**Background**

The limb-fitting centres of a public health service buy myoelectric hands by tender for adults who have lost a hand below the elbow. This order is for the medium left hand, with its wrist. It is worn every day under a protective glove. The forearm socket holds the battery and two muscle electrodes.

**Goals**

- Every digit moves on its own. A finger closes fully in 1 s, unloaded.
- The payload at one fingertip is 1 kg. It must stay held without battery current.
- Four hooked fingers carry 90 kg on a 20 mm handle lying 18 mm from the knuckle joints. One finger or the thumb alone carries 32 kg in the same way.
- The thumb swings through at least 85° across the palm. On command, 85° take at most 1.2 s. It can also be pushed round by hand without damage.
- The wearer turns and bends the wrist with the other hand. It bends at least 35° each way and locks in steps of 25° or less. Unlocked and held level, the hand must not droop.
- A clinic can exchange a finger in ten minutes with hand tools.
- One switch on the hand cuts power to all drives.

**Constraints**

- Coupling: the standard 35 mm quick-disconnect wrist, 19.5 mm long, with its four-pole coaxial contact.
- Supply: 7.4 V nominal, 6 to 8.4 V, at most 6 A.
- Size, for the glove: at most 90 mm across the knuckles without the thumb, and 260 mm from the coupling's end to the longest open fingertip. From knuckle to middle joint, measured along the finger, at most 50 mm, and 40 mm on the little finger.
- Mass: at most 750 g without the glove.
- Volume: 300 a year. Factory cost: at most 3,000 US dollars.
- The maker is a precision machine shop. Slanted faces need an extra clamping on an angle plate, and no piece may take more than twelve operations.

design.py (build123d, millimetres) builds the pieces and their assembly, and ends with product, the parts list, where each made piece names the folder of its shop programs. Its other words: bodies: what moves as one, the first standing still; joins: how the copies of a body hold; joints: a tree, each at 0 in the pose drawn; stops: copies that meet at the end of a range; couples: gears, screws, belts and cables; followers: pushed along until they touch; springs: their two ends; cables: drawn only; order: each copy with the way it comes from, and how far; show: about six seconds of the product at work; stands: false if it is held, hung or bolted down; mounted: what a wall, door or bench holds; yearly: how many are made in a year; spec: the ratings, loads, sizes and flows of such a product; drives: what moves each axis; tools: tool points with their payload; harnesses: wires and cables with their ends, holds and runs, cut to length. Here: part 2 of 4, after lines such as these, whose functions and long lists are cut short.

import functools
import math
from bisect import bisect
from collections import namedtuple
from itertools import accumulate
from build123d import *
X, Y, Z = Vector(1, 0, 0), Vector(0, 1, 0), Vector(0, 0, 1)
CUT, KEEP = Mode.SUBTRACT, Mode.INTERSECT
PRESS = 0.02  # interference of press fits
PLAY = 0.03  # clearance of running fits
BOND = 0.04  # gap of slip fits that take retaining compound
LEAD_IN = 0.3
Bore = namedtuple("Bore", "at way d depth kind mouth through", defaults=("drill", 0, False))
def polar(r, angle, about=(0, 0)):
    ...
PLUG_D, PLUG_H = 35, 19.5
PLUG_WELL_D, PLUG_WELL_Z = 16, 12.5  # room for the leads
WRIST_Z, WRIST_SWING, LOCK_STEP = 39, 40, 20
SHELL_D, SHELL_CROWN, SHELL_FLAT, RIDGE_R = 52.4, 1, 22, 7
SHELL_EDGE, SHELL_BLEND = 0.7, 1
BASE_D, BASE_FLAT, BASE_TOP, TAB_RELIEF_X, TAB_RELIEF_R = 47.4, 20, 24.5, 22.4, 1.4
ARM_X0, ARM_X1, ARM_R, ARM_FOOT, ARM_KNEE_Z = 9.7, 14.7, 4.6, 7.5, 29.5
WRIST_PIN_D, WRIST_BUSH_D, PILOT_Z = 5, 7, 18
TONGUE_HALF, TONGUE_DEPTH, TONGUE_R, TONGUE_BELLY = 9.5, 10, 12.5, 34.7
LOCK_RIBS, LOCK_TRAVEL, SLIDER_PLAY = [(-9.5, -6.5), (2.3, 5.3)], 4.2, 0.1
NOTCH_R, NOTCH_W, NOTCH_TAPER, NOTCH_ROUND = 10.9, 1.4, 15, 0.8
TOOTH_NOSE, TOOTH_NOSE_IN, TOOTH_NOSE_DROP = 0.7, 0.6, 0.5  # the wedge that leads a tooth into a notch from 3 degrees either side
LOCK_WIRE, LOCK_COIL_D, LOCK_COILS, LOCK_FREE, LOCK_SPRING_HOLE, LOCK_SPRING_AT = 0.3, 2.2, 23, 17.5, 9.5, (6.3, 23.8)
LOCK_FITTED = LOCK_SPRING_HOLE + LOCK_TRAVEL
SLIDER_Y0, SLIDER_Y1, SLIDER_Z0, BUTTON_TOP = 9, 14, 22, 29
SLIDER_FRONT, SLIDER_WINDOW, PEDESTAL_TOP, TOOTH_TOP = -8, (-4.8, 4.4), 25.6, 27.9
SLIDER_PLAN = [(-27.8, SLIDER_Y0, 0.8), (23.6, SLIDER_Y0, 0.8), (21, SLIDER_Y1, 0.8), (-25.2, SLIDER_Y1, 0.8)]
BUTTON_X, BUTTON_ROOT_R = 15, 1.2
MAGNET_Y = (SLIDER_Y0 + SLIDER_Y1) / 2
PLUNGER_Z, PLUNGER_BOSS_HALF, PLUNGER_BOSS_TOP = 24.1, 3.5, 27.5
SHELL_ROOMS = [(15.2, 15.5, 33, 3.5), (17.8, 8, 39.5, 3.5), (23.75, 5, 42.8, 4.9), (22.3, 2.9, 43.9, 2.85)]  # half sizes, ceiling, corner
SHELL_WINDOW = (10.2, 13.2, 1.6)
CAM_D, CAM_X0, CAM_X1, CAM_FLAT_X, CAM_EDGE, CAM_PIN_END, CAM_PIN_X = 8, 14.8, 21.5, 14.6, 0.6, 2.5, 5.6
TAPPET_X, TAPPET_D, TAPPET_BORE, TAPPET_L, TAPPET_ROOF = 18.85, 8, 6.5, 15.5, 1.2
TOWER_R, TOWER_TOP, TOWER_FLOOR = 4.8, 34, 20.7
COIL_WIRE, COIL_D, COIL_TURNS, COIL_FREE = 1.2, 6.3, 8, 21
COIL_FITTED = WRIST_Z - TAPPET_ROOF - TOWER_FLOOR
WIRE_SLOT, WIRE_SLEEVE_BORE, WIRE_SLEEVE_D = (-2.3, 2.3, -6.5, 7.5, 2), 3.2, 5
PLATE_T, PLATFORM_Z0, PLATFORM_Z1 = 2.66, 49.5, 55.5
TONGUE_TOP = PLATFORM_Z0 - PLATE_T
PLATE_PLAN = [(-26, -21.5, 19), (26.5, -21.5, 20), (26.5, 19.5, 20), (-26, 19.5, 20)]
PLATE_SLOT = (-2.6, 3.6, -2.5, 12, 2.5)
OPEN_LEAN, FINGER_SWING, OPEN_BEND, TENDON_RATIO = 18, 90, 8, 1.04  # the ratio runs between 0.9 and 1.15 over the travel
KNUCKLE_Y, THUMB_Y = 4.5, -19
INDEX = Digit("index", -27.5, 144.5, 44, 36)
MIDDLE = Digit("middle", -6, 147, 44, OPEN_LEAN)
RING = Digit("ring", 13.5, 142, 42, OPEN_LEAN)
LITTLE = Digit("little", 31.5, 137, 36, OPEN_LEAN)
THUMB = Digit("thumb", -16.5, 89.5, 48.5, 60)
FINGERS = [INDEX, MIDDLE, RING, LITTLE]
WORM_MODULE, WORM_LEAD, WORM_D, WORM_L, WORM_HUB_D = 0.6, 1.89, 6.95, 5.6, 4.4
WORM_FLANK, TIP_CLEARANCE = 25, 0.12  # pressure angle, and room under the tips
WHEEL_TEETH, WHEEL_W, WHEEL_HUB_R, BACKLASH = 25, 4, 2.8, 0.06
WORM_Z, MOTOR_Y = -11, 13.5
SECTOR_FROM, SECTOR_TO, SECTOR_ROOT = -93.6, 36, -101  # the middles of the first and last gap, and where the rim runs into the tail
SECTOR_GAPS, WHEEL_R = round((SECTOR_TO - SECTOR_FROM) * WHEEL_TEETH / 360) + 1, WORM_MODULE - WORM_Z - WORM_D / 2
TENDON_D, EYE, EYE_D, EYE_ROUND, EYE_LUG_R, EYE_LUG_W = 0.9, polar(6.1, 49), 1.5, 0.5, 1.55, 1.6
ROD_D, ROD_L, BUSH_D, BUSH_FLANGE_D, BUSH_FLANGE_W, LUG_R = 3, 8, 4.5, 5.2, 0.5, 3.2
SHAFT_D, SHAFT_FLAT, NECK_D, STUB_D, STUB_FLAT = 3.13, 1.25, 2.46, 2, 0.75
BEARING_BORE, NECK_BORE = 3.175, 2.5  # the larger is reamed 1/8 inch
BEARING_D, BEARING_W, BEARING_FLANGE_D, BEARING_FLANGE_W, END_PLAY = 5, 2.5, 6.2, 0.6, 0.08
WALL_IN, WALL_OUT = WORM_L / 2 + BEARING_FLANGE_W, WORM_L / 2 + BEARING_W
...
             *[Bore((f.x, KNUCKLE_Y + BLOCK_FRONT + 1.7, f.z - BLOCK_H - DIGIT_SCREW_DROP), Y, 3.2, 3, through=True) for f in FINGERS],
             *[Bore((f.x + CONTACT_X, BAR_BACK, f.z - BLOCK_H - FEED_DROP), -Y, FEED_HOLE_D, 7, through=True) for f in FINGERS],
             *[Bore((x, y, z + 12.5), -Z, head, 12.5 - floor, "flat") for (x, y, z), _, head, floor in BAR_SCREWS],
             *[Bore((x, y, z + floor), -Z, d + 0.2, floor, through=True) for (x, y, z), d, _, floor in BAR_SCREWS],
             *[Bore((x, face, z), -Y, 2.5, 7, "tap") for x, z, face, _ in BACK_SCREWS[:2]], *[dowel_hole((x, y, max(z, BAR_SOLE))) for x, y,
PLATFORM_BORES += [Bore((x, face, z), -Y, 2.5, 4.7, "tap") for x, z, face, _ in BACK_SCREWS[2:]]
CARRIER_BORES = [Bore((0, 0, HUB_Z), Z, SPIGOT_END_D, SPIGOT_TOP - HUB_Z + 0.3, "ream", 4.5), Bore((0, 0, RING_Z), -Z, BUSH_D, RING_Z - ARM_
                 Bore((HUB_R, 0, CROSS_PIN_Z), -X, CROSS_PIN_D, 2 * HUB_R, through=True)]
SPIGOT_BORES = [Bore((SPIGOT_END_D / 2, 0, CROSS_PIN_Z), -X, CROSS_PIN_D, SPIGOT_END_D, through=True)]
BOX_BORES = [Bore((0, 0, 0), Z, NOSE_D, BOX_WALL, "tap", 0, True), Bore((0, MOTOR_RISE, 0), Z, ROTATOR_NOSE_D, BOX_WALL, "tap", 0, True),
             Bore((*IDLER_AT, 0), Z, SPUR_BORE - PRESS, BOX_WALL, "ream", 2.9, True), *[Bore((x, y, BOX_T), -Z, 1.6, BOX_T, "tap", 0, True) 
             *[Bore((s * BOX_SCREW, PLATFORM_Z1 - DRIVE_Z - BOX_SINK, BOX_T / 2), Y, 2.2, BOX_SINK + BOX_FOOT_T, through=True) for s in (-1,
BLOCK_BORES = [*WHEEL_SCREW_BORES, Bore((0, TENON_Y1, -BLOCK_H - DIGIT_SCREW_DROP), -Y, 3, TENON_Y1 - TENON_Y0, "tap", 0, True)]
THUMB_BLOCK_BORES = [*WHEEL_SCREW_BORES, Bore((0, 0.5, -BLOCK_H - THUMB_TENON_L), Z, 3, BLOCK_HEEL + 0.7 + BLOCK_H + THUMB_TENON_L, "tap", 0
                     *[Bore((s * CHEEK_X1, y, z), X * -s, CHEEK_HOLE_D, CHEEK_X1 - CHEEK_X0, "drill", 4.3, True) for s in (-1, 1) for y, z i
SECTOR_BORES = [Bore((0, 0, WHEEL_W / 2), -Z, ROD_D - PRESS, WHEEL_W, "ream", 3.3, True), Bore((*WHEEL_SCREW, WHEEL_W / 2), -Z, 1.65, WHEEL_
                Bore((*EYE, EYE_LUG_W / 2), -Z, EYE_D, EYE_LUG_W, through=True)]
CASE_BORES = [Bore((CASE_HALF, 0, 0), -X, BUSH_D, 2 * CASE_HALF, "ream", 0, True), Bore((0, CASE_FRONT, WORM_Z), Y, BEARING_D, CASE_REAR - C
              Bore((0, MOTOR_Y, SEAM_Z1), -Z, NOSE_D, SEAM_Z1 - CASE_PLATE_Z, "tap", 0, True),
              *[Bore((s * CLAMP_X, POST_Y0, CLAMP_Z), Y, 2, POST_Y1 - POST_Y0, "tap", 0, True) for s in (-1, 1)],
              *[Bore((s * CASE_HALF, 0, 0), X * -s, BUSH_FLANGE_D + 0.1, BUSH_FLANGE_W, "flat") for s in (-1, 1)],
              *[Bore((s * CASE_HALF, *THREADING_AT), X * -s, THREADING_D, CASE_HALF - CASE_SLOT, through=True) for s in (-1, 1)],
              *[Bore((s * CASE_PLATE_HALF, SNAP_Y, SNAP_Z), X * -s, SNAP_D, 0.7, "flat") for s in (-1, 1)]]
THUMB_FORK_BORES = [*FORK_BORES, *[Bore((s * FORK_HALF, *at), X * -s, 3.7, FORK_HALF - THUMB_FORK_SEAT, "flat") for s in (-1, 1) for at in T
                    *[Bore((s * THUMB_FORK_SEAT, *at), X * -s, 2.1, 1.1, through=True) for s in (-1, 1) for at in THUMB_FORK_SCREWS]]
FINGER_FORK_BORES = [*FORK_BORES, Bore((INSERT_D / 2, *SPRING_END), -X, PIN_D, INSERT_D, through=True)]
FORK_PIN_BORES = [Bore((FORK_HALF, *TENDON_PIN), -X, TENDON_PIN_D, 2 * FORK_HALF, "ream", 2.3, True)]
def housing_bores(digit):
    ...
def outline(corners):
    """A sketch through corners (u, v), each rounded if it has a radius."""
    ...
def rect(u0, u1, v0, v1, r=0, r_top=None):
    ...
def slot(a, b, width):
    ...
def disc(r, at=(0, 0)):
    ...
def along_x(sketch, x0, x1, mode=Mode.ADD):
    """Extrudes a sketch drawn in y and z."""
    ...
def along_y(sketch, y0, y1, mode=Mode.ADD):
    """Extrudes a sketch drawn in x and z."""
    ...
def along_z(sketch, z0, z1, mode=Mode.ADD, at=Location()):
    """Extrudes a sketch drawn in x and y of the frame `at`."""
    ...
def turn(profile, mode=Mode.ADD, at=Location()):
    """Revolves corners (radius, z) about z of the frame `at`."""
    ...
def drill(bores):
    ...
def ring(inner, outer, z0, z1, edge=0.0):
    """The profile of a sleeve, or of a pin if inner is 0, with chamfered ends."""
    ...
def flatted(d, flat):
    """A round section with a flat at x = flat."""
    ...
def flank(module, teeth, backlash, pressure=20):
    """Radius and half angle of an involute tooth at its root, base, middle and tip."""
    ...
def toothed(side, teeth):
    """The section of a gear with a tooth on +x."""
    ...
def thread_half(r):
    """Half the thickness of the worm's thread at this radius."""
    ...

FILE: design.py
def wheel_flank(centres, z, s):
    """One flank of a worm wheel's gap on +x, at height z, from its filleted root to beyond the rim: what a cutter of the worm's form rolls out at that centre distance."""
    rolls, cutter = centres - WORM_D / 2, WORM_D / 2 + WORM_MODULE + TIP_CLEARANCE
    along = lambda h: s * (thread_half(math.hypot(h, z)) + BACKLASH / 2) + WORM_LEAD * math.atan2(z, h) / math.tau
    tip, foot, points = math.sqrt(cutter ** 2 - z ** 2), WORM_D / 2 - WORM_MODULE, []
    for h, share in [(tip, 0), (tip, 0.5), *[(tip + (foot - tip) * k / 4, 1) for k in range(5)]]:
        contact = share * (WORM_D / 2 - h) * 0.02 / (along(h + 0.01) - along(h - 0.01))
        points.append(Vector(centres - h, contact, z).rotate(Axis.Z, math.degrees((along(h) - contact) / rolls)))
    return points


def wheel_gap(centres, width):
    """One throated gap of a worm wheel, on +x."""
    def across(z):
        left, right = wheel_flank(centres, z, 1), wheel_flank(centres, z, -1)
        flanks = [Edge.make_spline(points, parameters=[0, 0.06, 0.2, 0.34, 0.54, 0.76, 1]) for points in (left, right)]
        return Wire([flanks[0], Edge.make_line(left[-1], right[-1]), flanks[1], Edge.make_line(right[0], left[0])])

    return Solid.make_loft([across(k * (width / 4 + 0.05)) for k in range(-2, 3)])


def section(x, y0, y1, z0, z1, n, mid, slope):
    """A full oval across x, y0 to y1 wide at height mid, z0 to z1 high; both halves lean in by slope."""
    y, half, edges = (y0 + y1) / 2, (y1 - y0) / 2, []
    for high, power in zip((z1 - mid, z0 - mid), n):
        lean = slope * abs(high)
        turns = [k * math.pi / 400 for k in range(401)]
        rise = [abs(math.sin(t)) ** (2 / power) if 0 < k < 400 else 0 for k, t in enumerate(turns)]
        fine = [Vector(x, y + (half - lean * r) * math.copysign(abs(math.cos(t)) ** (2 / power), math.cos(t)), mid + high * r) for t, r in zip(turns, rise)]
        run = [0, *accumulate((b - a).length for a, b in zip(fine, fine[1:]))]
        spots = [(bisect(run, s := run[-1] * k / 12) - 1, s) for k in range(1, 12)]
        points = [fine[0], *(fine[i] + (fine[i + 1] - fine[i]) * ((s - run[i]) / (run[i + 1] - run[i])) for i, s in spots), fine[-1]]
        ways = [Vector(0, -lean, way * high).normalized() * (run[-1] / 12) for way in (1, -1)]
        edges.append(Edge.make_spline(points, ways, parameters=list(range(13)), scale=False))
    return Wire(edges)


def even(rows, count=16):
    """Rows at even steps, on curves that pass through the given ones and never overshoot them."""
    flat = [(*r[:5], *r[5], r[6]) for r in rows]
    steps = [math.hypot(b[0] - a[0], max(abs(v - u) for u, v in zip(a[1:5], b[1:5]))) for a, b in zip(flat, flat[1:])]
    rates = [[(v - u) / h for u, v in zip(a, b)] for a, b, h in zip(flat, flat[1:], steps)]
    slopes = [rates[0], *([2 * p * q / (p + q) if p * q > 0 else 0 for p, q in zip(a, b)] for a, b in zip(rates, rates[1:])), rates[-1]]
    out = []
    for i in range(count):
        s, k = i * sum(steps) / (count - 1), 0
        while k < len(steps) - 1 and s > steps[k]:
            s, k = s - steps[k], k + 1
        t, h = s / steps[k], steps[k]
        r = [(1 + 2 * t) * (1 - t) ** 2 * a + t * (1 - t) ** 2 * h * p + t * t * (3 - 2 * t) * b + t * t * (t - 1) * h * q for a, b, p, q in zip(flat[k], flat[k + 1], slopes[k], slopes[k + 1])]
        out.append((*r[:5], (r[5], r[6]), r[7]))
    return out


def body(rows, deep, wall=0.0, draft=0.0):
    """A smooth solid along z through rows, whose depth runs along `deep`. With wall: the room inside, open below and roofed above."""
    rows = [(*r[:5], r[5] if isinstance(r[5], tuple) else (r[5], r[5]), r[6] if len(r) > 6 else 0) for r in rows]
    if wall:
        rows = [(r[0], r[1] + wall, r[2] - wall, r[3] + wall, r[4] - wall, *r[5:]) for r in rows]
        rows = [(rows[0][0] - 1, *rows[0][1:]), *rows[1:-1], (rows[-1][0] - wall, *rows[-1][1:])]
    at = Plane((0, 0, 0), x_dir=Z, z_dir=deep)
    return Solid.make_loft([at * section(*r, math.tan(math.radians(draft))) for r in even(rows)])


# ---------------------------------------------------------------- Wrist
def plunger_boss(more=0.0):
    return rect(-PLUNGER_BOSS_HALF - more, PLUNGER_BOSS_HALF + more, -BASE_FLAT - more, 0, 1.6, 0)


def make_wrist_base():
    side = [(ARM_FOOT, BASE_TOP), (ARM_FOOT, ARM_KNEE_Z), polar(ARM_R, 16, (0, WRIST_Z))]
    plan = [(ARM_X0, ARM_FOOT), (ARM_X1, ARM_FOOT), (ARM_X1, TOWER_R, 2.2), (TAPPET_X + TOWER_R, TOWER_R, TOWER_R)]
    with BuildPart() as arm:  # with the tower of its tappet
        along_z(outline([*plan, *[(x, -y, *r) for x, y, *r in plan[::-1]]]), BASE_TOP, TOWER_TOP)
        along_z(rect(ARM_X0, ARM_X1, -ARM_FOOT, ARM_FOOT), TOWER_TOP, WRIST_Z + ARM_R + 1)
        along_x(outline([*side, *[(-y, z) for y, z in side[::-1]]]) + disc(ARM_R, (0, WRIST_Z)), 0, 30, KEEP)
    with BuildPart() as base:
        along_z(disc(BASE_D / 2), PLUG_H, BASE_TOP)
        along_z(rect(-30, 30, SLIDER_Y0, SLIDER_Y1) & disc(SHELL_D / 2 - SHELL_CROWN - 0.3), PLUG_H, SLIDER_Z0)  # tabs that clock the shell
        for s in (-1, 1):  # reliefs in their corners
            along_z(disc(TAB_RELIEF_R, (s * TAB_RELIEF_X, SLIDER_Y0 - TAB_RELIEF_R + 0.2)), PLUG_H, SLIDER_Z0 + 0.2, CUT)
        along_z(rect(-30, 30, -BASE_FLAT, BASE_FLAT), PLUG_H, BASE_TOP, KEEP)
        with PolarLocations(0, 2):
            add(arm.part)
        along_z(plunger_boss(), BASE_TOP, PLUNGER_BOSS_TOP)
        along_z(disc((PLUG_WELL_D - SLIDER_PLAY) / 2), PILOT_Z, PLUG_H)  # centres it in the plug
        x, end = TONGUE_HALF, SLIDER_FRONT - SLIDER_PLAY / 2
        along_z(outline([(-30, SLIDER_Y0), (-x, SLIDER_Y0, 1.6), (-x, end, 2.1), (x, end, 2.1), (x, SLIDER_Y0, 1.6), (30, SLIDER_Y0), (30, SLIDER_Y1), (-30, SLIDER_Y1)]),
                SLIDER_Z0, PLUNGER_BOSS_TOP, CUT)  # the slider's groove and its stops
        drill(BASE_BORES)
    return base.part


def shell_barrel():
    """The crowned side of the wrist shell: radius and height at its foot, belly and top."""
    return [(SHELL_D / 2 - SHELL_CROWN, PLUG_H + SHELL_EDGE), (SHELL_D / 2, 33), (SHELL_D / 2 - SHELL_CROWN, WRIST_Z + RIDGE_R)]


def make_wrist_shell():
    foot, belly, top = shell_barrel()
    ridge = WRIST_Z + RIDGE_R / math.cos(math.radians(WRIST_SWING))
    eaves = ridge - SHELL_FLAT * math.tan(math.radians(WRIST_SWING))
    with BuildPart() as shell:
        with BuildSketch(Plane.XZ):
            with BuildLine():
                ThreePointArc(foot, belly, top)
                Polyline(top, (0, top[1]), (0, foot[1]), foot)
            make_face()
        revolve(axis=Axis.Z)
        along_x(outline([(-SHELL_FLAT, PLUG_H), (SHELL_FLAT, PLUG_H), (SHELL_FLAT, eaves, 1.5), (0, ridge, RIDGE_R + 0.2), (-SHELL_FLAT, eaves, 1.5)]), -30, 30, KEEP)
        roof = [edge for face in shell.faces() if face.geom_type in (GeomType.PLANE, GeomType.CYLINDER) for edge in face.edges()]
        fillet([edge for edge in roof if abs(edge.center().X) > 1 and edge.center().Z > foot[1] + 1], SHELL_BLEND)
        turn([(0, PLUG_H), (foot[0] - SHELL_EDGE, PLUG_H), foot, (0, foot[1])])
        along_z(rect(-30, 30, -SHELL_FLAT, SHELL_FLAT), PLUG_H, ridge, KEEP)
        along_z(disc(BASE_D / 2 + 0.1) & rect(-30, 30, -BASE_FLAT - 0.4, BASE_FLAT + 0.4), PLUG_H, BASE_TOP, CUT)
        for x, y, ceiling, r in SHELL_ROOMS:
            along_z(rect(-x, x, -y, y, r), BASE_TOP, ceiling, CUT)
        along_z(plunger_boss(0.3), BASE_TOP, PLUNGER_BOSS_TOP + 0.3, CUT)
        x, y, r = SHELL_WINDOW
        along_z(rect(-x, x, -y, y, r), BASE_TOP, ridge, CUT)
        along_z(rect(-30, 30, SLIDER_Y0 - 0.1, SLIDER_Y1 + 0.1), PLUG_H, BUTTON_TOP + 0.1, CUT)
        drill(SHELL_BORES)
    return shell.part


def notch_half(r):
    """Half the width of a lock notch at this distance from the wrist's axis."""
    return NOTCH_W / 2 + (r - NOTCH_R) * math.tan(math.radians(NOTCH_TAPER))


def make_wrist_tongue():
    out = TONGUE_R + 0.5
    notch = outline([(-notch_half(out), -out), (notch_half(out), -out), (NOTCH_W / 2, -NOTCH_R, NOTCH_ROUND), (-NOTCH_W / 2, -NOTCH_R, NOTCH_ROUND)])
    with BuildPart() as tongue:
        along_x(rect(-TONGUE_DEPTH, TONGUE_DEPTH, TONGUE_BELLY, TONGUE_TOP), -TONGUE_HALF, TONGUE_HALF)
        for x0, x1 in LOCK_RIBS:
            along_x(disc(TONGUE_R, (0, WRIST_Z)) & rect(-TONGUE_DEPTH, TONGUE_DEPTH, 0, TONGUE_BELLY), x0, x1)
        for angle in range(-WRIST_SWING, WRIST_SWING + 1, LOCK_STEP):
            along_x(Pos(0, WRIST_Z) * Rot(0, 0, angle) * notch, -TONGUE_HALF, TONGUE_HALF, CUT)
        along_z(rect(*WIRE_SLOT), TONGUE_BELLY, TONGUE_TOP, CUT)
        drill(TONGUE_BORES)
    return tongue.part


def lock_tooth(x, less=0.0, top=TOOTH_TOP, r=0.5):
    root, tip = (notch_half(WRIST_Z - z) - SLIDER_PLAY / 2 - less for z in (PEDESTAL_TOP, top))
    side = [(3, SLIDER_Z0), (3, PEDESTAL_TOP), (root, PEDESTAL_TOP, BUTTON_ROOT_R), (tip, top, r)]
    return Plane.YZ.offset(x) * outline([*side, *[(-y, *rest) for y, *rest in side[::-1]]])


def make_lock_slider():
    (x0, x1), (x2, x3) = LOCK_RIBS
    bar = SLIDER_Y0 + SLIDER_PLAY / 2
    with BuildPart() as slider:
        along_z(outline(SLIDER_PLAN) & rect(-30, 30, bar, SLIDER_Y1 - SLIDER_PLAY / 2), SLIDER_Z0, BUTTON_TOP)
        along_y(rect(-BUTTON_X - LOCK_TRAVEL, BUTTON_X, BASE_TOP, BUTTON_TOP, BUTTON_ROOT_R, 0), 0, 20, CUT)
        along_z(outline([(x0 - 2, MAGNET_Y), (x0 - 2, bar), (x0, bar, 1.4), (x0, SLIDER_FRONT, 2.2), (x3, SLIDER_FRONT, 2.2), (x3, bar, 1.4), (x3 + 2, bar), (x3 + 2, MAGNET_Y)]),
                SLIDER_Z0, PEDESTAL_TOP)  # a frame round the wires
        along_z(rect(x1, x2, *SLIDER_WINDOW, 2), SLIDER_Z0, PEDESTAL_TOP, CUT)
        for nose, heel in LOCK_RIBS:
            loft([lock_tooth(nose, TOOTH_NOSE_IN, TOOTH_TOP - TOOTH_NOSE_DROP, 0.2), lock_tooth(nose + TOOTH_NOSE), lock_tooth(heel)], ruled=True)
        drill(SLIDER_BORES)
    return slider.part


def make_lock_spring():
    with BuildPart() as spring:
        turn(ring(LOCK_COIL_D - 2 * LOCK_WIRE, LOCK_COIL_D, 0, LOCK_FITTED))
    return spring.part


def cam_pin_profile():
    """Along z, from the middle of the wrist."""
    r, head = WRIST_PIN_D / 2 - 0.01, CAM_D / 2
    return [(0, CAM_PIN_END), (r - LEAD_IN, CAM_PIN_END), (r, CAM_PIN_END + LEAD_IN), (r, CAM_X0), (head, CAM_X0), (head, CAM_X1), (0, CAM_X1)]


def make_cam_pin():
    with BuildPart() as pin:
        turn(cam_pin_profile())
        along_z(rect(-CAM_D, CAM_D, -CAM_D, 0), CAM_FLAT_X, CAM_X1, CUT)
        fillet([e for e in pin.edges().filter_by(Axis.Z) if e.center().Z > CAM_X0], CAM_EDGE)
        drill(CAM_PIN_BORES)
    return pin.part


def tappet_profile():
    """From its working face downward."""
    r, bore = (TAPPET_D - PLAY) / 2, TAPPET_BORE / 2
    return [(0, 0), (r - 0.1, 0), (r, -0.1), (r, 0.2 - TAPPET_L), (r - 0.2, -TAPPET_L), (bore, -TAPPET_L), (bore, -TAPPET_ROOF), (0, -TAPPET_ROOF)]


def make_tappet():
    with BuildPart() as tappet:
        turn(tappet_profile())
    return tappet.part


def make_centring_spring():
    with BuildPart() as spring:
        turn(ring(COIL_D - 2 * COIL_WIRE, COIL_D, 0, COIL_FITTED))
    return spring.part


def plate_slot():
    return rect(*PLATE_SLOT)


def make_wrist_plate():
    with BuildPart() as plate:
        along_z(outline(PLATE_PLAN), TONGUE_TOP, PLATFORM_Z0)
        along_z(plate_slot(), TONGUE_TOP, PLATFORM_Z0, CUT)
        drill(PLATE_BORES)
    return plate.part


# ---------------------------------------------------------------- Chassis
def box_feet(more=0.0):
    half = BOX_T / 2 + more
    return rect(-BOX_FOOT - more, BOX_FOOT + more, -half, half, 2 + more)

def make_platform():
    arch = lambda r: rect(DRIVE_Y - r, DRIVE_Y + r, PLATFORM_Z0, DRIVE_Z + r, 0, r)
    with BuildPart() as platform:
        along_z(outline(PLATFORM_PLAN) + outline(PLATFORM_NOSE), PLATFORM_Z0, PLATFORM_Z1)
        along_x(arch(ARCH_R), THUMB.x - WALL_OUT, THUMB.x + WALL_OUT)  # worm housing
        along_x(arch(ARCH_END_R), ARCH_END_X, THUMB.x - WALL_OUT)
        for x0, x1 in ((THUMB.x - WALL_IN, THUMB.x + WALL_IN), (THUMB.x + WALL_OUT, 0)):
            along_z(rect(x0, x1, DRIVE_Y - 5.2, DRIVE_Y + 5.2, 1.6), DRIVE_Z - 4.6, 70, CUT)
        along_z(disc(WHEEL_ROOM_R, (ROTATOR_AT.X, ROTATOR_AT.Y)), PLATFORM_Z1, 70, CUT)
        along_z(Pos(BOX_X + BOX_T / 2, DRIVE_Y) * Rot(0, 0, 90) * box_feet(PLAY / 2), PLATFORM_Z1 - BOX_SINK, PLATFORM_Z1, CUT)
        along_z(outline(PLATFORM_WINDOW), PLATFORM_Z0, PLATFORM_Z1, CUT)
        along_z(rect(*PLUG_NOTCH), PLUG_NOTCH_Z, PLATFORM_Z1, CUT)
        drill([*PLATFORM_BORES, BUSH_SEAT])
    return platform.part


def make_palm_frame():
    under = lambda y, height=FLANGE_UNDER: (y, ROTATOR_AT.Z + (height - (y - ROTATOR_AT.Y) * AXIS_UP.Y) / AXIS_UP.Z)
    on_axis = lambda y, height: tuple((ROTATOR * Pos(0, y, height)).position)[1:]
    root = on_axis(HORN_ROOT, FLANGE_UNDER)
    horn_top = [(FRAME_BACK, FLANGE_TOP), (root[0], FLANGE_TOP), root]
    on_switch = lambda x, z: tuple((SWITCH * Pos(x, 0, z)).position)[:2]
    pillar_top = SWITCH.position.Z + 2.5
    with BuildPart() as frame:
        along_x(outline(WEB_SIDE), WEB_X0, WEB_X1)
        along_z(rect(POST_X0, POST_X1, FRAME_FRONT, FRAME_BACK), PLATFORM_Z1, FRAME_TOP)
        along_z(rect(WEB_X0, POST_X1, FRAME_FRONT, FRAME_BACK), BEAM_Z, FRAME_TOP)
        along_z(rect(WEB_X0, BAR_STEP_X - BAR_RELIEF, FRAME_FRONT, FRAME_BACK), FRAME_TOP, FLANGE_TOP)  # the knuckle bar's seat runs on under its M4
        along_z(rect(WEB_X0, POST_X1, RAIL_Y, FRAME_BACK), RAIL_Z0, RAIL_Z1)
        along_z(rect(STRUT_X0, STRUT_X1, FRAME_BACK, STRUT_BACK), PLATFORM_Z1, RAIL_Z1)
        along_x(outline([under(FLANGE_FRONT), under(FRAME_BACK), (FRAME_BACK, FLANGE_TOP), (FLANGE_FRONT, FLANGE_TOP)]), FLANGE_X, WEB_X0 + 1.5)  # flange over the thumb
        along_x(outline([*horn_top, under(FRAME_BACK)]), THUMB.x + HORN_X1, FLANGE_X)
        along_x(outline([*horn_top, on_axis(HORN_FRONT, HORN_KNEE), on_axis(HORN_FRONT, HORN_TIP), under(FRAME_BACK, HORN_TIP)]), THUMB.x + HORN_X0, THUMB.x + HORN_X1)  # horn
        along_z(rect(-5, WEB_X1, FLANGE_FRONT, FRAME_FRONT), 100, FLANGE_TOP, CUT)
        along_x(outline(WEB_SIDE), WEB_X0, WEB_X1)
        along_z(outline(WEB_FOOT), PLATFORM_Z1, pillar_top)
        along_z(outline(POST_FOOT), PLATFORM_Z1, pillar_top)
        along_z(outline([on_switch(-9, 0), on_switch(-5.4, 0), WEB_FOOT[3], WEB_FOOT[2]]), PLATFORM_Z1, pillar_top)  # pillars of the switch board
        along_z(outline([on_switch(5.4, 0), on_switch(9, 0), POST_FOOT[1], POST_FOOT[0]]), PLATFORM_Z1, pillar_top)
        x, z = PALM_SCREW
        along_y(rect(WEB_X0, x + 2.7, z - 3, z + 3), WEB_SIDE[0][0], FRAME_BACK)
        for x, z in BOARD_SCREWS:
            along_y(rect(x - 2.5, x + 2.5, z - 2.5, z + 2.5), 3.5, FRAME_BACK)
            along_y(disc(2.2, (x, z)), FRAME_BACK, BOARD_Y)
        drill(FRAME_BORES + PIVOT_BORES)
    return frame.part


def block_plan(back):
    return rect(-BLOCK_HALF, BLOCK_HALF, BLOCK_FRONT, back, BLOCK_NOSE_R, 0)


def tenon_plan(less=0.0):
    return rect(less - TENON_W / 2, TENON_W / 2 - less, TENON_Y0 + less, TENON_Y1 - less, TENON_W / 2 - less)


def contact_plan(less=0.0):
    half = CONTACT_W / 2 - less
    return rect(CONTACT_X - half, CONTACT_X + half, less - CONTACT_L / 2, CONTACT_L / 2 - less, half)


def contact_z(digit):
    """Where a digit's plug meets its socket."""
    return THUMB_SOCKET_RISE * (digit is THUMB) - BLOCK_H


def make_knuckle_bar():
    top = {f: f.z - BLOCK_H for f in FINGERS}
    with BuildPart() as bar:
        along_y(outline([(INDEX.x, BAR_SOLE), (LITTLE.x, BAR_SOLE), (LITTLE.x, top[LITTLE]), (RING.x, top[LITTLE]),
                         (RING.x, top[RING]), (MIDDLE.x, top[RING]), (MIDDLE.x, top[INDEX]), (INDEX.x, top[INDEX])]), BAR_FRONT, BAR_BACK)
        along_y(rect(BAR_BOSS_X, RING.x, FLANGE_TOP, FLANGE_TOP + BAR_SCREWS[1][3]), FRAME_FRONT, BAR_FRONT)  # boss of the M4
        for f in FINGERS:
            seat = Pos(f.x, KNUCKLE_Y, top[f])
            along_z(block_plan(SEAT_BACK), -SEAT_H, 0, at=seat)
            along_z(tenon_plan(), -TENON_L - 0.3, 0, CUT, seat)
            along_z(contact_plan(), -TENON_L - 0.3, 0, CUT, seat)
        along_y(rect(INDEX.x, BAR_STEP_X, BAR_SOLE, FLANGE_TOP), -10, 20, CUT)  # its seat on the frame
        along_y(outline(LITTLE_SEAT_CORNER), -10, 20, CUT)
        drill(BAR_BORES)
    return bar.part


# ---------------------------------------------------------------- Thumb rotator
THUMB_SEAT = ROTATOR.inverse() * Location(Plane((THUMB.x, THUMB_Y, THUMB.z), x_dir=-X, z_dir=-Y))  # the thumb's pivot on the carrier


def make_thumb_carrier():
    """About the rotator's axis, from the middle of its wheel."""
    def upright(depth, height):
        """The place at that height along the axis, `depth` behind the thumb's seat."""
        return (CARRIER_SEAT_Y + depth - ROTATOR_AT.Y - height * AXIS_UP.Y) / AXIS_UP.Z, height

    side = [*CRANK_FRONT, upright(0, CARRIER_SHOULDER), upright(0, ARM_Z), (-BLOCK_HALF, ARM_Z), (-BLOCK_HALF, CARRIER_TOP), (*upright(CARRIER_T, CARRIER_TOP), 2),
            (*upright(CARRIER_T, 22), 3), (11, CRANK_Z, 3), (HUB_R, CRANK_Z), (HUB_R, HUB_Z)]
    heel = [polar(-BLOCK_HALF, HEEL_ANGLE), (HORN_X1, HEEL_FRONT), (HORN_X1, 12), (-BLOCK_HALF, 12)]
    back = -BLOCK_H - CARRIER_T - 1
    with BuildPart() as carrier:
        along_z(disc(HUB_R), HUB_Z, CRANK_Z)
        along_y(outline([(-HUB_R, CRANK_Z), (HUB_R, CRANK_Z), (HUB_R, 21), (BLOCK_HALF, CARRIER_SHOULDER), (BLOCK_HALF, CARRIER_TOP), (-BLOCK_HALF, CARRIER_TOP),
                         (-BLOCK_HALF, CARRIER_SHOULDER), (-HUB_R, 21)]), -8, 20)
        along_x(outline(side), -8, 8, KEEP)
        along_z(rect(-BLOCK_HALF, BLOCK_HALF, -5.5, 20, 5.5, 0), HUB_Z, CARRIER_TOP, KEEP)
        along_z(Rot(0, 0, -HEEL_ANGLE) * outline(heel), ARM_Z, CARRIER_TOP)
        turn([(0, HUB_Z), (CARRIER_SWEEP[0][0], HUB_Z), *CARRIER_SWEEP, (0, CARRIER_TOP)], KEEP)
        along_z(tenon_plan(), -BLOCK_H - THUMB_TENON_L - 0.2, -BLOCK_H, CUT, THUMB_SEAT)
        along_z(contact_plan(), back, -BLOCK_H, CUT, THUMB_SEAT)
        for a, b in (((CONTACT_X, 0), FEED_KNEE), (FEED_KNEE, FEED_WELL)):
            along_z(slot(a, b, CONTACT_W), back, contact_z(THUMB) - SOCKET_H, CUT, THUMB_SEAT)
        along_z(disc(RING_D / 2 + 0.1), RING_Z, CARRIER_TOP, CUT)
        drill(CARRIER_BORES + seat_bores())
    return carrier.part


def seat_bores():
    """The thumb screw's hole, and the well and the spot-faced way out for the socket's leads."""
    at, way, back = lambda *p: (THUMB_SEAT * Pos(*p)).position, Plane(THUMB_SEAT).z_dir, -BLOCK_H - CARRIER_T
    return [Bore(at(0, 0.5, back), way, 3.2, 2.7, "drill", 6.8, True), Bore(at(*FEED_WELL, back), way, FEED_WELL_D, FEED_EXIT_Z + FEED_WELL_D / 2 - back, "flat"),
            Bore(at(BLOCK_HALF, FEED_WELL[1], FEED_EXIT_Z), X, FEED_WELL_D, BLOCK_HALF - HUB_R + LEAD_IN, "flat"),
            Bore(at(HUB_R - LEAD_IN, FEED_WELL[1], FEED_EXIT_Z), X, FEED_HOLE_D, HUB_R - LEAD_IN - FEED_WELL[0], through=True)]


def spigot_profile():
    r, end, c = SPIGOT_D / 2, SPIGOT_END_D / 2 - 0.01, LEAD_IN
    journal, rim, seat = r - PLAY / 2, SPIGOT_FLANGE_D / 2, -ROTATOR_W / 2
    return [(0, SPIGOT_FOOT), (journal - c, SPIGOT_FOOT), (journal, SPIGOT_FOOT + c), (journal, SPIGOT_COLLAR_Z),
            (SPIGOT_COLLAR_D / 2, SPIGOT_COLLAR_Z), (SPIGOT_COLLAR_D / 2, SPIGOT_CONE_Z), (rim, SPIGOT_FLANGE_Z), (rim, seat), (rim - CLUTCH_LAND, seat),
            (journal, seat - CLUTCH_DISH), (journal, HUB_Z - 0.2), (journal - 0.2, HUB_Z), (end, HUB_Z), (end, SPIGOT_TOP - c), (end - c, SPIGOT_TOP), (0, SPIGOT_TOP)]


def make_spigot():
    with BuildPart() as spigot:
        turn(spigot_profile())
        drill(SPIGOT_BORES)
    return spigot.part


def make_rotator_wheel():
    """Right-handed, about z = 0, with a tooth on +x. Its throated gaps wrap the worm; the pair is run in, and then bears along lines right across the face."""
    gap = wheel_gap(ROTATOR_CENTRES, ROTATOR_W)
    with BuildPart() as wheel:
        turn(ring(SPIGOT_D, 2 * ROTATOR_R, -ROTATOR_W / 2, ROTATOR_W / 2))
        with PolarLocations(0, ROTATOR_TEETH, 180 / ROTATOR_TEETH):
            add(gap, mode=CUT)
    return wheel.part


def top_pivot_profile():
    """It is pressed down to its head; its shoulder is faced to suit, and sets the carrier's end play."""
    r, end, head, c = (PIVOT_D + PRESS) / 2, ROD_D / 2, PIVOT_HEAD_D / 2, LEAD_IN
    foot, shoulder = ARM_Z + c, RING_Z + BUSH_FLANGE_W + CARRIER_END_PLAY
    return [(0, foot), (end - c, foot), (end, foot + c), (end, shoulder), (r - c, shoulder), (r, shoulder + c), (r, PIVOT_SEAT), (head, PIVOT_SEAT), (head, PIVOT_TOP), (0, PIVOT_TOP)]


def make_top_pivot():
    with BuildPart() as pivot:
        turn(top_pivot_profile())
    return pivot.part


def box_plan():
    return rect(-BOX_HALF, BOX_HALF, -BOX_HALF, BOX_TOP, 6, 3)


def make_transfer_box():
    """About the gearhead's axis: x to the back of the hand, y up, z toward the little finger."""
    sole = PLATFORM_Z1 - DRIVE_Z
    room = lambda teeth, at: disc(SPUR_MODULE * (teeth + 2) / 2 + 0.25, at)
    with BuildPart() as box:
        along_z(box_plan(), 0, BOX_T)
        along_y(Pos(0, BOX_T / 2) * box_feet(), sole - BOX_SINK, sole + BOX_FOOT_T)
        along_z(room(GEAR_TEETH, (0, 0)) + room(IDLER_TEETH, IDLER_AT) + disc(2.8, (0, MOTOR_RISE)), BOX_WALL, BOX_T, CUT)
        drill(BOX_BORES)
    return box.part


def make_transfer_lid():
    with BuildPart() as lid:
        along_z(box_plan(), 0, LID_T)
        with Locations(*LID_SCREWS):
            Hole(LID_HOLE_D / 2)
    return lid.part


def make_spur_gear(teeth, bore):
    with BuildPart() as gear:
        along_z(toothed(flank(SPUR_MODULE, teeth, BACKLASH / 2), teeth), 0, SPUR_W)
        along_z(bore, 0, SPUR_W, CUT)
    return gear.part


def make_idler():
    return make_spur_gear(IDLER_TEETH, disc((SPUR_BORE + PLAY) / 2))


def make_transfer_gear():
    return make_spur_gear(GEAR_TEETH, flatted(SPUR_BORE + BOND, INPUT_FLAT + BOND / 2))


def make_shroud():
    plan = lambda less, z: Pos(0, 0, z) * outline([(-29.1 + less, -22.1 + less, 12.8 - less), (PALM_EDGE - 0.2, -22.1 + less), (PALM_EDGE - 0.2, 3), (-29.1 + less, 3)])
    with BuildPart() as step:
        along_y(outline(SHROUD_STEP), -22, 0)
        along_x(outline(SHROUD_STEP_SIDE), -15, 0, KEEP)
    with BuildPart() as shroud:
        loft([plan(0, PLATFORM_Z1), plan(0.2, PLATFORM_Z1 + 3), plan(2, SHROUD_TOP)], ruled=True)
        fillet(shroud.edges().group_by(Axis.Z)[-1], 0.8)
        loft([plan(SHROUD_WALL, PLATFORM_Z1), plan(0.2 + SHROUD_WALL, PLATFORM_Z1 + 3), plan(1.7 + SHROUD_WALL, SHROUD_TOP - 1)], ruled=True, mode=CUT)
        add(step.part)
        for at in SHROUD_SCREWS:
            along_z(disc(2, at), PLATFORM_Z1, SHROUD_TOP - 0.5)
        along_z(rect(-35, 0, SHROUD_BACK, 5), PLATFORM_Z1, SHROUD_TOP, CUT)
        along_z(rect(-5.1, 5.1, -5.1, 15, 5.1, 0), 2, 9, CUT, ROTATOR)  # goes on round the carrier's hub
        drill([Bore((x, y, PLATFORM_Z1), Z, 1.3, 5, "flat") for x, y in SHROUD_SCREWS])
    return shroud.part


# ---------------------------------------------------------------- Digits
def cut_knuckle(stop=False):
    """The room for the gear case, and the slot, groove and mortise that hold the wheel's tail."""
    half, front, back = WHEEL_W / 2 + PLAY, TAIL_Y0 - TAIL_PLAY / 2, TAIL_Y1 + TAIL_PLAY / 2
    along_y(rect(-BLOCK_ROOM, BLOCK_ROOM, BLOCK_FLOOR, 5, 1.2), BLOCK_WALL_Y, 20, CUT)
    if stop:
        along_y(rect(-THUMB_STOP_HALF, THUMB_STOP_HALF, BLOCK_FLOOR, THUMB_STOP_Z), BLOCK_WALL_Y, THUMB_STOP_Y)
    along_y(rect(-half, half, SLOT_FLOOR, 0), BLOCK_FRONT, 0, CUT)
    along_y(rect(-half, half, BLOCK_HEEL - 0.5, 0, 1.6), front, 20, CUT)
    along_z(rect(-half - 1.2, half + 1.2, front, back, 1.2), -BLOCK_H, BLOCK_HEEL + 1.2, CUT)
    along_z(contact_plan(), -BLOCK_H, BLOCK_FLOOR + 1.2, CUT)


def make_knuckle_block():
    with BuildPart() as block:
        along_z(block_plan(BLOCK_BACK), -BLOCK_H, BLOCK_TOP)
        along_x(outline(BLOCK_SIDE), -8, 8, KEEP)
        along_y(rect(-BLOCK_HALF, BLOCK_HALF, -BLOCK_H, BLOCK_TOP, 0, BLOCK_SHOULDER_R), -10, 10, KEEP)
        along_z(tenon_plan(PLAY), -BLOCK_H - TENON_L, -BLOCK_H)
        chamfer(block.edges().group_by(Axis.Z)[0], LEAD_IN)
        cut_knuckle()
        drill(BLOCK_BORES)
    return block.part


def make_thumb_block():
    with BuildPart() as block:
        along_z(block_plan(BLOCK_BACK), -BLOCK_H, BLOCK_TOP)
        along_x(outline(THUMB_SIDE), -8, 8, KEEP)
        along_x(outline(THUMB_SIDE) & outline(CHEEK_SIDE), -CHEEK_X0, CHEEK_X0)  # roots of the cheeks
        along_x(outline(CHEEK_SIDE), CHEEK_X0, CHEEK_X1)
        along_x(outline(CHEEK_SIDE), -CHEEK_X1, -CHEEK_X0)
        along_z(tenon_plan(PLAY), -BLOCK_H - THUMB_TENON_L, -BLOCK_H)
        chamfer(block.edges().group_by(Axis.Z)[0], LEAD_IN)
        cut_knuckle(stop=True)
        drill(THUMB_BLOCK_BORES)
    return block.part


def eye_lug():
    """Its sides pass the housing of the open finger and the worm of the closed one."""
    return Pos(*EYE) * Rot(0, 0, OPEN_LEAN) * (disc(EYE_LUG_R) + rect(0.05 - EYE_LUG_R, 0.8, -2.2, 0))


def make_sector_blank():
    r, half, mouth = EYE_D / 2, EYE_LUG_W / 2, EYE_D / 2 + EYE_ROUND + 0.1
    rim = Rot(0, 0, 180) * disc(WHEEL_R) & outline([(0, 0), polar(12, SECTOR_TO), (13, -12), polar(12, SECTOR_ROOT)])
    with BuildPart() as blank:
        along_z(rim + outline(TAIL_SIDE) + disc(WHEEL_HUB_R), -WHEEL_W / 2, WHEEL_W / 2)
        with BuildPart():
            along_z(eye_lug(), -half, half)
            turn([(0, -WHEEL_W), (mouth, -WHEEL_W), (mouth, -half), (r, -half, EYE_ROUND), (r, half, EYE_ROUND), (mouth, half), (mouth, WHEEL_W), (0, WHEEL_W)], CUT, Pos(*EYE))
        drill(SECTOR_BORES[:2])
    return blank.part


def make_wheel_sector():
    """The fixed worm wheel, in one piece with its tail and the tendon's eye."""
    blank, gap = make_sector_blank(), wheel_gap(-WORM_Z, WHEEL_W)
    with BuildPart() as sector:
        add(blank)
        with PolarLocations(0, SECTOR_GAPS, SECTOR_FROM, SECTOR_TO - SECTOR_FROM, endpoint=True):
            add(gap, mode=CUT)
    return sector.part


def make_gear_case():
    with BuildPart() as case:
        along_x(outline(CASE_SIDE) + disc(LUG_R), -CASE_HALF, CASE_HALF)
        along_y(rect(-CASE_HALF, CASE_HALF, CASE_FOOT_Z, 10, 4, 0), -10, 10, KEEP)
        along_z(rect(-CASE_PLATE_HALF, CASE_PLATE_HALF, POST_Y1, MOTOR_Y + 5.6, 0, 5.6), CASE_PLATE_Z, SEAM_Z1)  # motor plate
        along_z(rect(-CASE_FLANGE_HALF, CASE_FLANGE_HALF, POST_Y1 - 1, MOTOR_Y + CASE_FLANGE_HALF, 0, CASE_FLANGE_HALF), SEAM_Z0, SEAM_Z1)  # the bright seam
        along_z(rect(-POST_HALF, POST_HALF, POST_Y0, POST_Y1, 0.8, 0), POST_Z0, POST_Z1)
        along_x(rect(-10, CASE_SLOT_Y, CASE_SLOT_Z, 10), -CASE_SLOT, CASE_SLOT, CUT)  # wheel
        along_x(rect(-10, -WALL_OUT, CASE_FOOT_Z, 0), -CASE_SLOT, CASE_SLOT, CUT)  # its neck
        along_x(rect(-WALL_IN, WALL_IN, CASE_FOOT_Z, CASE_WINDOW_Z, 0, 1.2), -6, 6, CUT)  # worm
        drill(CASE_BORES)
    return case.part


def worm_groove():
    """Root and tip diameter of the worm, and the width of its groove at the root."""
    root = WORM_D - 2 * (WORM_MODULE + TIP_CLEARANCE)
    return root, WORM_D + 2 * WORM_MODULE, WORM_LEAD - 2 * thread_half(root / 2)


def worm_profile():
    half, tip, hub = WORM_L / 2, worm_groove()[1] / 2, WORM_HUB_D / 2
    return [(0, -half), (hub, -half), (hub + 0.3, 0.3 - half), (tip, 0.7 - half), (tip, half - 0.7), (hub + 0.3, half - 0.3), (hub, half), (0, half)]


def make_worm():
    root, tip, width = worm_groove()
    depth = (tip - root) / 2 + 0.2
    mouth = width / 2 + depth * math.tan(math.radians(WORM_FLANK))
    gap = Plane.XZ * outline([(root / 2, -width / 2), (root / 2 + depth, -mouth), (root / 2 + depth, mouth), (root / 2, width / 2)])
    groove = Solid.sweep(gap, Wire([Edge.make_helix(WORM_LEAD, WORM_LEAD, WORM_D / 2)]), is_frenet=True)
    with BuildPart() as worm:
        turn(worm_profile(), at=Rot(0, 0, 45))
        for k in range(-2, 2):
            add(Pos(0, 0, k * WORM_LEAD) * groove, mode=CUT)
        along_z(flatted(SHAFT_D + BOND, SHAFT_FLAT + BOND / 2), -WORM_L, WORM_L, CUT)
    return worm.part

def shaft_profile():
    """It slides in stub first, until the end of its flat meets the worm."""
    r, neck, end, step, shoulder, top = SHAFT_D / 2, NECK_D / 2, STUB_D / 2, WORM_L / 2 - 0.2, MOTOR_Y - MITRE_BACK, MOTOR_Y - MITRE_NOSE
    return [(0, -WALL_OUT), (r - 0.2, -WALL_OUT), (r, 0.3 - WALL_OUT), (r, step - 0.5), (neck, step), (neck, shoulder), (end, shoulder), (end, top - 0.3), (end - 0.2, top), (0, top)]


def make_worm_shaft():
    with BuildPart() as shaft:
        turn(shaft_profile())
        along_z(rect(SHAFT_FLAT, 2, -2, 2), -WORM_L / 2, WORM_L / 2, CUT)
        along_z(rect(STUB_FLAT, 2, -2, 2), MOTOR_Y - MITRE_BACK, MOTOR_Y, CUT)
    return shaft.part


def mitre_cone():
    """The teeth of the mitre gear, which run toward the apex at the origin."""
    reach = MITRE_MODULE * MITRE_TEETH / math.sqrt(2)
    side = [(math.tan(math.pi / 4 + math.atan(r / reach - 1)), a * math.sqrt(2)) for r, a in flank(MITRE_MODULE, MITRE_TEETH * math.sqrt(2), MITRE_BACKLASH)]
    return Solid.make_loft([(Pos(0, 0, -h) * toothed([(r * h, a) for r, a in side], MITRE_TEETH)).outer_wire() for h in (MITRE_NOSE, MITRE_BACK + 1)], ruled=True)


def mitre_bore():
    return flatted(STUB_D + BOND, STUB_FLAT + BOND / 2)


def make_mitre_gear():
    r = MITRE_D / 2
    with BuildPart() as gear:
        turn([(0, -MITRE_BACK), (MITRE_HUB_D / 2, -MITRE_BACK), (MITRE_HUB_D / 2, -MITRE_HEEL), (r, -MITRE_HEEL), (r, 0), (0, 0)], at=Rot(0, 0, 5))
        add(mitre_cone(), mode=KEEP)
        turn(ring(0, MITRE_D, -MITRE_HEEL, -MITRE_ROOT), at=Rot(0, 0, 5))
        along_z(mitre_bore(), -MITRE_BACK, 0, CUT)
        turn([(0, -MITRE_BACK), (STUB_D / 2 + 0.1, -MITRE_BACK), (0, STUB_D / 2 + 0.1 - MITRE_BACK)], CUT)
    return gear.part


def bush_profile():
    """From the face of its flange, to which it is pressed home."""
    bore, seat, flange, length = (ROD_D + PLAY) / 2, (BUSH_D + PRESS) / 2, BUSH_FLANGE_D / 2, CASE_HALF - CASE_SLOT
    return [(bore, 0), (flange, 0), (flange, BUSH_FLANGE_W), (seat, BUSH_FLANGE_W), (seat, length - 0.2), (seat - 0.2, length), (bore, length)]


def make_pivot_bush():
    with BuildPart() as bush:
        turn(bush_profile())
    return bush.part


def worm_bush_profile(d):
    """From the worm's end face outward; the flange takes its thrust. It is bonded in, and the shaft lines it up while the compound cures."""
    bore, seat, flange = d / 2, (BEARING_D - BOND / 2) / 2, BEARING_FLANGE_D / 2
    return [(bore, END_PLAY / 2), (flange, END_PLAY / 2), (flange, BEARING_FLANGE_W), (seat, BEARING_FLANGE_W), (seat, BEARING_W - 0.2), (seat - 0.2, BEARING_W), (bore, BEARING_W)]


def make_worm_bush(d=BEARING_BORE):
    with BuildPart() as bush:
        turn(worm_bush_profile(d))
    return bush.part


def make_neck_bush():
    return make_worm_bush(NECK_BORE)


def swept_round(r):
    """What a round of radius r on the motor's axis sweeps about the knuckle."""
    return Solid.revolve(Rot(150, 0, 0) * rect(-r, r, 0, MOTOR_Y + r, 0, r), 360, Axis.X)


def make_knuckle_cap():
    inner = CAP_R - CAP_WALL
    room = swept_round(inner) & Solid.make_box(20, 50, 30, Plane((-10, -25, CAP_FLOOR + 1)))
    ramp = [(inner - 0.85, SNAP_Z - SNAP_D / 2), (inner - 0.15, SNAP_Z + SNAP_D / 2)]
    with BuildPart() as pips:  # they snap into the gear case, ramp first
        along_x(disc(SNAP_D / 2 - 0.05, (SNAP_Y, SNAP_Z)), -inner - 0.3, inner + 0.3)
        along_y(outline([*ramp, *[(-x, z) for x, z in ramp[::-1]]]), 0, 20, CUT)
    with BuildPart() as cap:
        along_x(outline(CAP_SIDE) + disc(CAP_EAR_R), -8, 8)
        add(swept_round(CAP_R), mode=KEEP)
        add(room, mode=CUT)
        add(pips.part)
    return cap.part


def make_housing(digit):
    length = digit.length
    tube = lambda half, front, r: rect(-half, half, front, MOTOR_Y + half, r, half)
    joint, shelf, roller = (MOTOR_Y, length), length - SHELF_DROP, length - ROLLER_DROP
    throat, heel = polar(HEAD_R - 0.01, 205, joint), polar(THUMB_HEEL_Z if digit is THUMB else FORK_STOP_Z, 90 + OPEN_BEND, joint)
    head = outline([(0, 0), (25, 0), polar(10, OPEN_BEND, heel), heel, throat, (throat[0] + (throat[1] - shelf) * math.tan(math.radians(25)), shelf, 1.25), (7.2, shelf), (0, shelf - 9)]) + disc(HEAD_R, joint)
    if digit is THUMB:
        head += Pos(*joint) * Rot(0, 0, OPEN_BEND) * rect(*THUMB_HEAD)
    with BuildPart() as housing:
        along_z(tube(COLLAR_HALF, COLLAR_FRONT, 1), SEAM_Z1, 10)
        along_x(outline(COLLAR_SIDE), -8, 8, KEEP)
        along_y(rect(-COLLAR_HALF - 0.01, COLLAR_HALF + 0.01, 0, COLLAR_TOP + 0.01, 0, COLLAR_SHOULDER_R), 0, 25, KEEP)
        loft([Pos(0, 0, COLLAR_Z - 0.5) * tube(*TUBE_ROOT), Pos(0, 0, roller - 3) * tube(*TUBE_END)], ruled=True)
        along_z(tube(*TUBE_END), roller - 3, length + FORK_TOP)
        along_x(head, -8, 8, KEEP)
        if digit is not THUMB:
            along_x(outline([(EAR_FRONT, roller - EAR_R, EAR_R - 0.1), (8, roller - EAR_R), (8, roller + EAR_R), (EAR_FRONT, roller + EAR_R, EAR_R - 0.1)]), -EAR_X, EAR_X)
            along_y(rect(-ROLLER_L / 2 - 0.1, ROLLER_L / 2 + 0.1, roller - 2.6, length, 1.2), 0, TENDON_WAY_Y, CUT)  # the tendon's way out
            along_x(Pos(*joint) * outline(SPRING_SLOT_SIDE), -SPRING_SLOT, SPRING_SLOT, CUT)
            r, end = polar(FAIRLEAD_ROUND, 180, FAIRLEAD_CENTRE)
            knee = (r, end - FAIRLEAD_ROUND * math.tan(math.radians(FAIRLEAD_FLARE / 2)), FAIRLEAD_ROUND)
            turn([(0, 1), (FAIRLEAD_R, 1), (FAIRLEAD_R, FAIRLEAD_Z), polar(FAIRLEAD_ROUND, 180 + FAIRLEAD_FLARE, FAIRLEAD_CENTRE), knee, (r, end), (0, end)],
                 CUT, Pos(0, FAIRLEAD_Y) * Rot(0, 0, 90))
        along_z(rect(-6.05, 6.05, POST_Y0, POST_Y1 + 0.8, 1.2), 0, POST_Z1 + 0.2, CUT)  # posts of the gear case
        along_z(rect(-6.05, 6.05, POST_Y0, 12.3, 1.2), 0, WHEEL_ROOM_Z, CUT)  # wheel and wires
        for x0, x1 in ((-6.05, -1.7), (1.7, 6.05)):
            along_z(rect(x0, x1, 0, POST_Y1), 0, POST_Z0, CUT)
        for x in (-COLLAR_HALF, COLLAR_HALF - COLLAR_DIMPLE_DEPTH):
            along_x(rect(*COLLAR_DIMPLE), x, x + COLLAR_DIMPLE_DEPTH, CUT)
        drill(housing_bores(digit))
    return housing.part


def make_motor_housing():
    return make_housing(MIDDLE)


def make_ring_housing():
    return make_housing(RING)


def make_little_housing():
    return make_housing(LITTLE)


def make_thumb_housing():
    return make_housing(THUMB)


def roller_profile():
    r, half = ROLLER_D / 2, ROLLER_L / 2
    return [(0.55, -half), (r, -half), (r, 0.5 - half), (r - 0.15, 1.3 - half), (r - 0.15, half - 1.3), (r, half - 0.5), (r, half), (0.55, half)]


def make_tendon_roller():
    with BuildPart() as roller:
        turn(roller_profile())
    return roller.part


def stud_profile():
    r, head, high = (STUD_D + PRESS) / 2, (STUD_HEAD_D - PLAY - 0.02) / 2, FORK_HALF - TUBE_END[0]
    return [(0, -STUD_L), (r - 0.2, -STUD_L), (r, LEAD_IN - STUD_L), (r, 0), (head, 0), (head, high - 0.2), (head - 0.2, high), (0, high)]


def make_pivot_stud():
    with BuildPart() as stud:
        turn(stud_profile())
    return stud.part


def fork_pin_profile():
    return ring(0, TENDON_PIN_D + PRESS, -FORK_HALF, FORK_HALF, 0.2)


def make_fork_pin():
    with BuildPart() as pin:
        turn(fork_pin_profile())
    return pin.part


def make_fork(room, inside, bores):
    with BuildPart() as fork:
        along_x(outline(FORK_SIDE), -8, 8)
        along_z(outline(FORK_END), -5, FORK_TOP, KEEP)
        along_y(outline(FORK_FRONT), -8, 8, KEEP)
        along_x(outline(room), -inside, inside, CUT)
        turn([(0, FORK_TOP), (INSERT_D / 2, FORK_TOP), (INSERT_D / 2, INSERT_TOP - LEAD_IN), (INSERT_D / 2 - LEAD_IN, INSERT_TOP), (0, INSERT_TOP)], at=Pos(0, INSERT_Y))  # spring insert
        along_z(rect(-SPRING_SLOT, SPRING_SLOT, INSERT_FLOOR, 4.3, 0, 1.6), 0, FORK_TOP, CUT)
        along_z(rect(-SPRING_SLOT, SPRING_SLOT, INSERT_FLOOR, 5), FORK_TOP, INSERT_TOP, CUT)
        along_y(rect(-SPRING_SLOT, SPRING_SLOT, 0, FORK_WINDOW_Z, 0, 1.2), 0, 8, CUT)  # window in its back
        drill(bores)
    return fork.part


def make_tip_fork():
    return make_fork(FORK_ROOM, FORK_IN, FINGER_FORK_BORES + FORK_PIN_BORES)


def make_thumb_fork():
    return make_fork(THUMB_FORK_ROOM, THUMB_FORK_IN, THUMB_FORK_BORES)


def tip_core():
    """The drafted bore of the fingertip: radius and height."""
    return [(0, FORK_TOP - 1), (INSERT_D / 2 + 0.2, FORK_TOP - 1), (INSERT_D / 2 + 0.03, TIP_END - 2, 0.8), (0, TIP_END - 2)]


def bone_side(bone):
    return outline(bone.side) - [disc(BONE_KEY_D / 2, at) for at in bone.keys]


def make_fingertip(bone=BONE):
    with BuildPart() as tip:
        add(body(TIP_ROWS, -X, draft=1.5))
        along_x(Pos(0, TIP_END) * bone_side(bone), -BONE_W / 2, BONE_W / 2)
        along_x(outline([(-3.3, 8), (-4.4, 12, 3), (-6.4, 14), (-8, 8)]), -8, 8, CUT)  # clears the roller
        turn(tip_core(), CUT, Pos(0, INSERT_Y) * Rot(0, 0, 90))
        for z in TIP_SCREWS:
            turn([(0, -2), (1.1, -2), (1.1, -0.8), (2, 0.1), (2.1, 3), (0, 3)], CUT, Location(Plane((TIP_SCREW_X, INSERT_Y, z), z_dir=X)))
    return tip.part


def make_little_fingertip():
    return make_fingertip(LITTLE_BONE)


def make_thumb_tip():
    return make_fingertip(THUMB_BONE)


def make_rubber_tip(rows, face, bone):
    with BuildPart() as pad:
        add(body(rows, -X, draft=1.5))
        along_x(outline(face), -8, 8, CUT)
        along_x(bone_side(bone), -BONE_W / 2, BONE_W / 2, CUT)
    return pad.part


def make_pad():
    return make_rubber_tip(PAD_ROWS, PAD_FACE, BONE)


def make_little_pad():
    return make_rubber_tip(LITTLE_PAD_ROWS, LITTLE_PAD_FACE, LITTLE_BONE)


def make_thumb_pad():
    return make_rubber_tip(THUMB_PAD_ROWS, THUMB_PAD_FACE, THUMB_BONE)


def bend(digit):
    """The angle of the middle joint."""
    return OPEN_BEND + (0 if digit is THUMB else TENDON_RATIO * (digit.lean - OPEN_LEAN))


def spring_length(digit):
    """Inside the hooks, which bear on the far sides of their pins."""
    return (Vector(*SPRING_END).rotate(Axis.Z, bend(digit)) - Vector(*SPRING_ANCHOR)).length + PIN_D


def make_return_spring(digit=MIDDLE):
    with BuildPart() as spring:
        turn(ring(SPRING_D - 2 * SPRING_WIRE, SPRING_D, 0, spring_length(digit)))
    return spring.part


def make_index_spring():
    return make_return_spring(INDEX)


# ---------------------------------------------------------------- Covers
@functools.cache
def palm_body(wall=0.0):
    return body(PALM_ROWS, Y, wall)


def make_back_cover():
    hood = body(HOOD_ROWS, Y)
    room, sole = swept_round(HOOD_ROOM), LITTLE.z - BLOCK_H - SEAT_H
    with BuildPart() as inside:
        for a, b in zip(FINGERS, FINGERS[1:]):  # ribs that close the gaps between the knuckles
            x0, x1, low = a.x + HOOD_ROOM + 0.05, b.x - HOOD_ROOM - 0.05, min(a.z, b.z) - BLOCK_H + 0.3
            along_y(rect(x0, x1, low, 150), RIB_Y, RIB_Y + RIB_T)
            along_y(rect((x0 + x1 - RIB_T) / 2, (x0 + x1 + RIB_T) / 2, low, 150), RIB_Y, 30)
        for x, z, face, _ in BACK_SCREWS:
            along_y(disc(3 if z < PLATFORM_Z1 else 3.8, (x, z)), face, 30)
        add(palm_body(COVER_WALL / 2), mode=KEEP)
    with BuildPart() as hollow:
        add(palm_body(COVER_WALL))
        along_z(outline(CURL_IN), CURL_Z0, CURL_Z1, CUT)
    with BuildPart() as cover:
        add(palm_body())
        for f in FINGERS:
            add(Pos(f.x, KNUCKLE_Y, f.z) * hood.split(Plane(Rot(HOOD_EDGE, 0, 0)), Keep.BOTTOM))
        add(hollow.part, mode=CUT)
        along_z(outline(CURL_OUT), CURL_Z0, CURL_Z1, CUT)
        for f in FINGERS:
            add(Pos(f.x, KNUCKLE_Y, f.z) * room, mode=CUT)
            along_z(rect(-HOOD_MOUTH, HOOD_MOUTH, 0, MOTOR_Y + HOOD_MOUTH, 0, HOOD_MOUTH), 0, 10, CUT, Pos(f.x, KNUCKLE_Y, f.z))  # a finger lifts straight out
        along_y(Pos(0.2, 0) * (rect(LITTLE.x, LITTLE.x + BLOCK_HALF, sole, sole + SEAT_H) - outline(LITTLE_SEAT_CORNER)), 0, BAR_BACK + 0.2, CUT)  # the little finger's seat
        along_z(rect(-HOOD_ROOM, 15, -15, 30), 0.01, 15, CUT, Pos(LITTLE.x, KNUCKLE_Y, LITTLE.z) * Rot(HOOD_EDGE, 0, 0))
        along_x(outline([(-30, 40), *THUMB_SIDE_EDGE, (-30, 170)]), -50, INDEX.x + 5, CUT)
        along_x(outline([(-30, 40), *SEAM, (-30, 170)]), -50, 50, CUT)
        add(inside.part)
        for x, z, face, seat in BACK_SCREWS:
            along_y(disc(1.45, (x, z)), face - 1, 30, CUT)
            along_y(disc(2.6, (x, z)), seat, 30, CUT)
    return cover.part
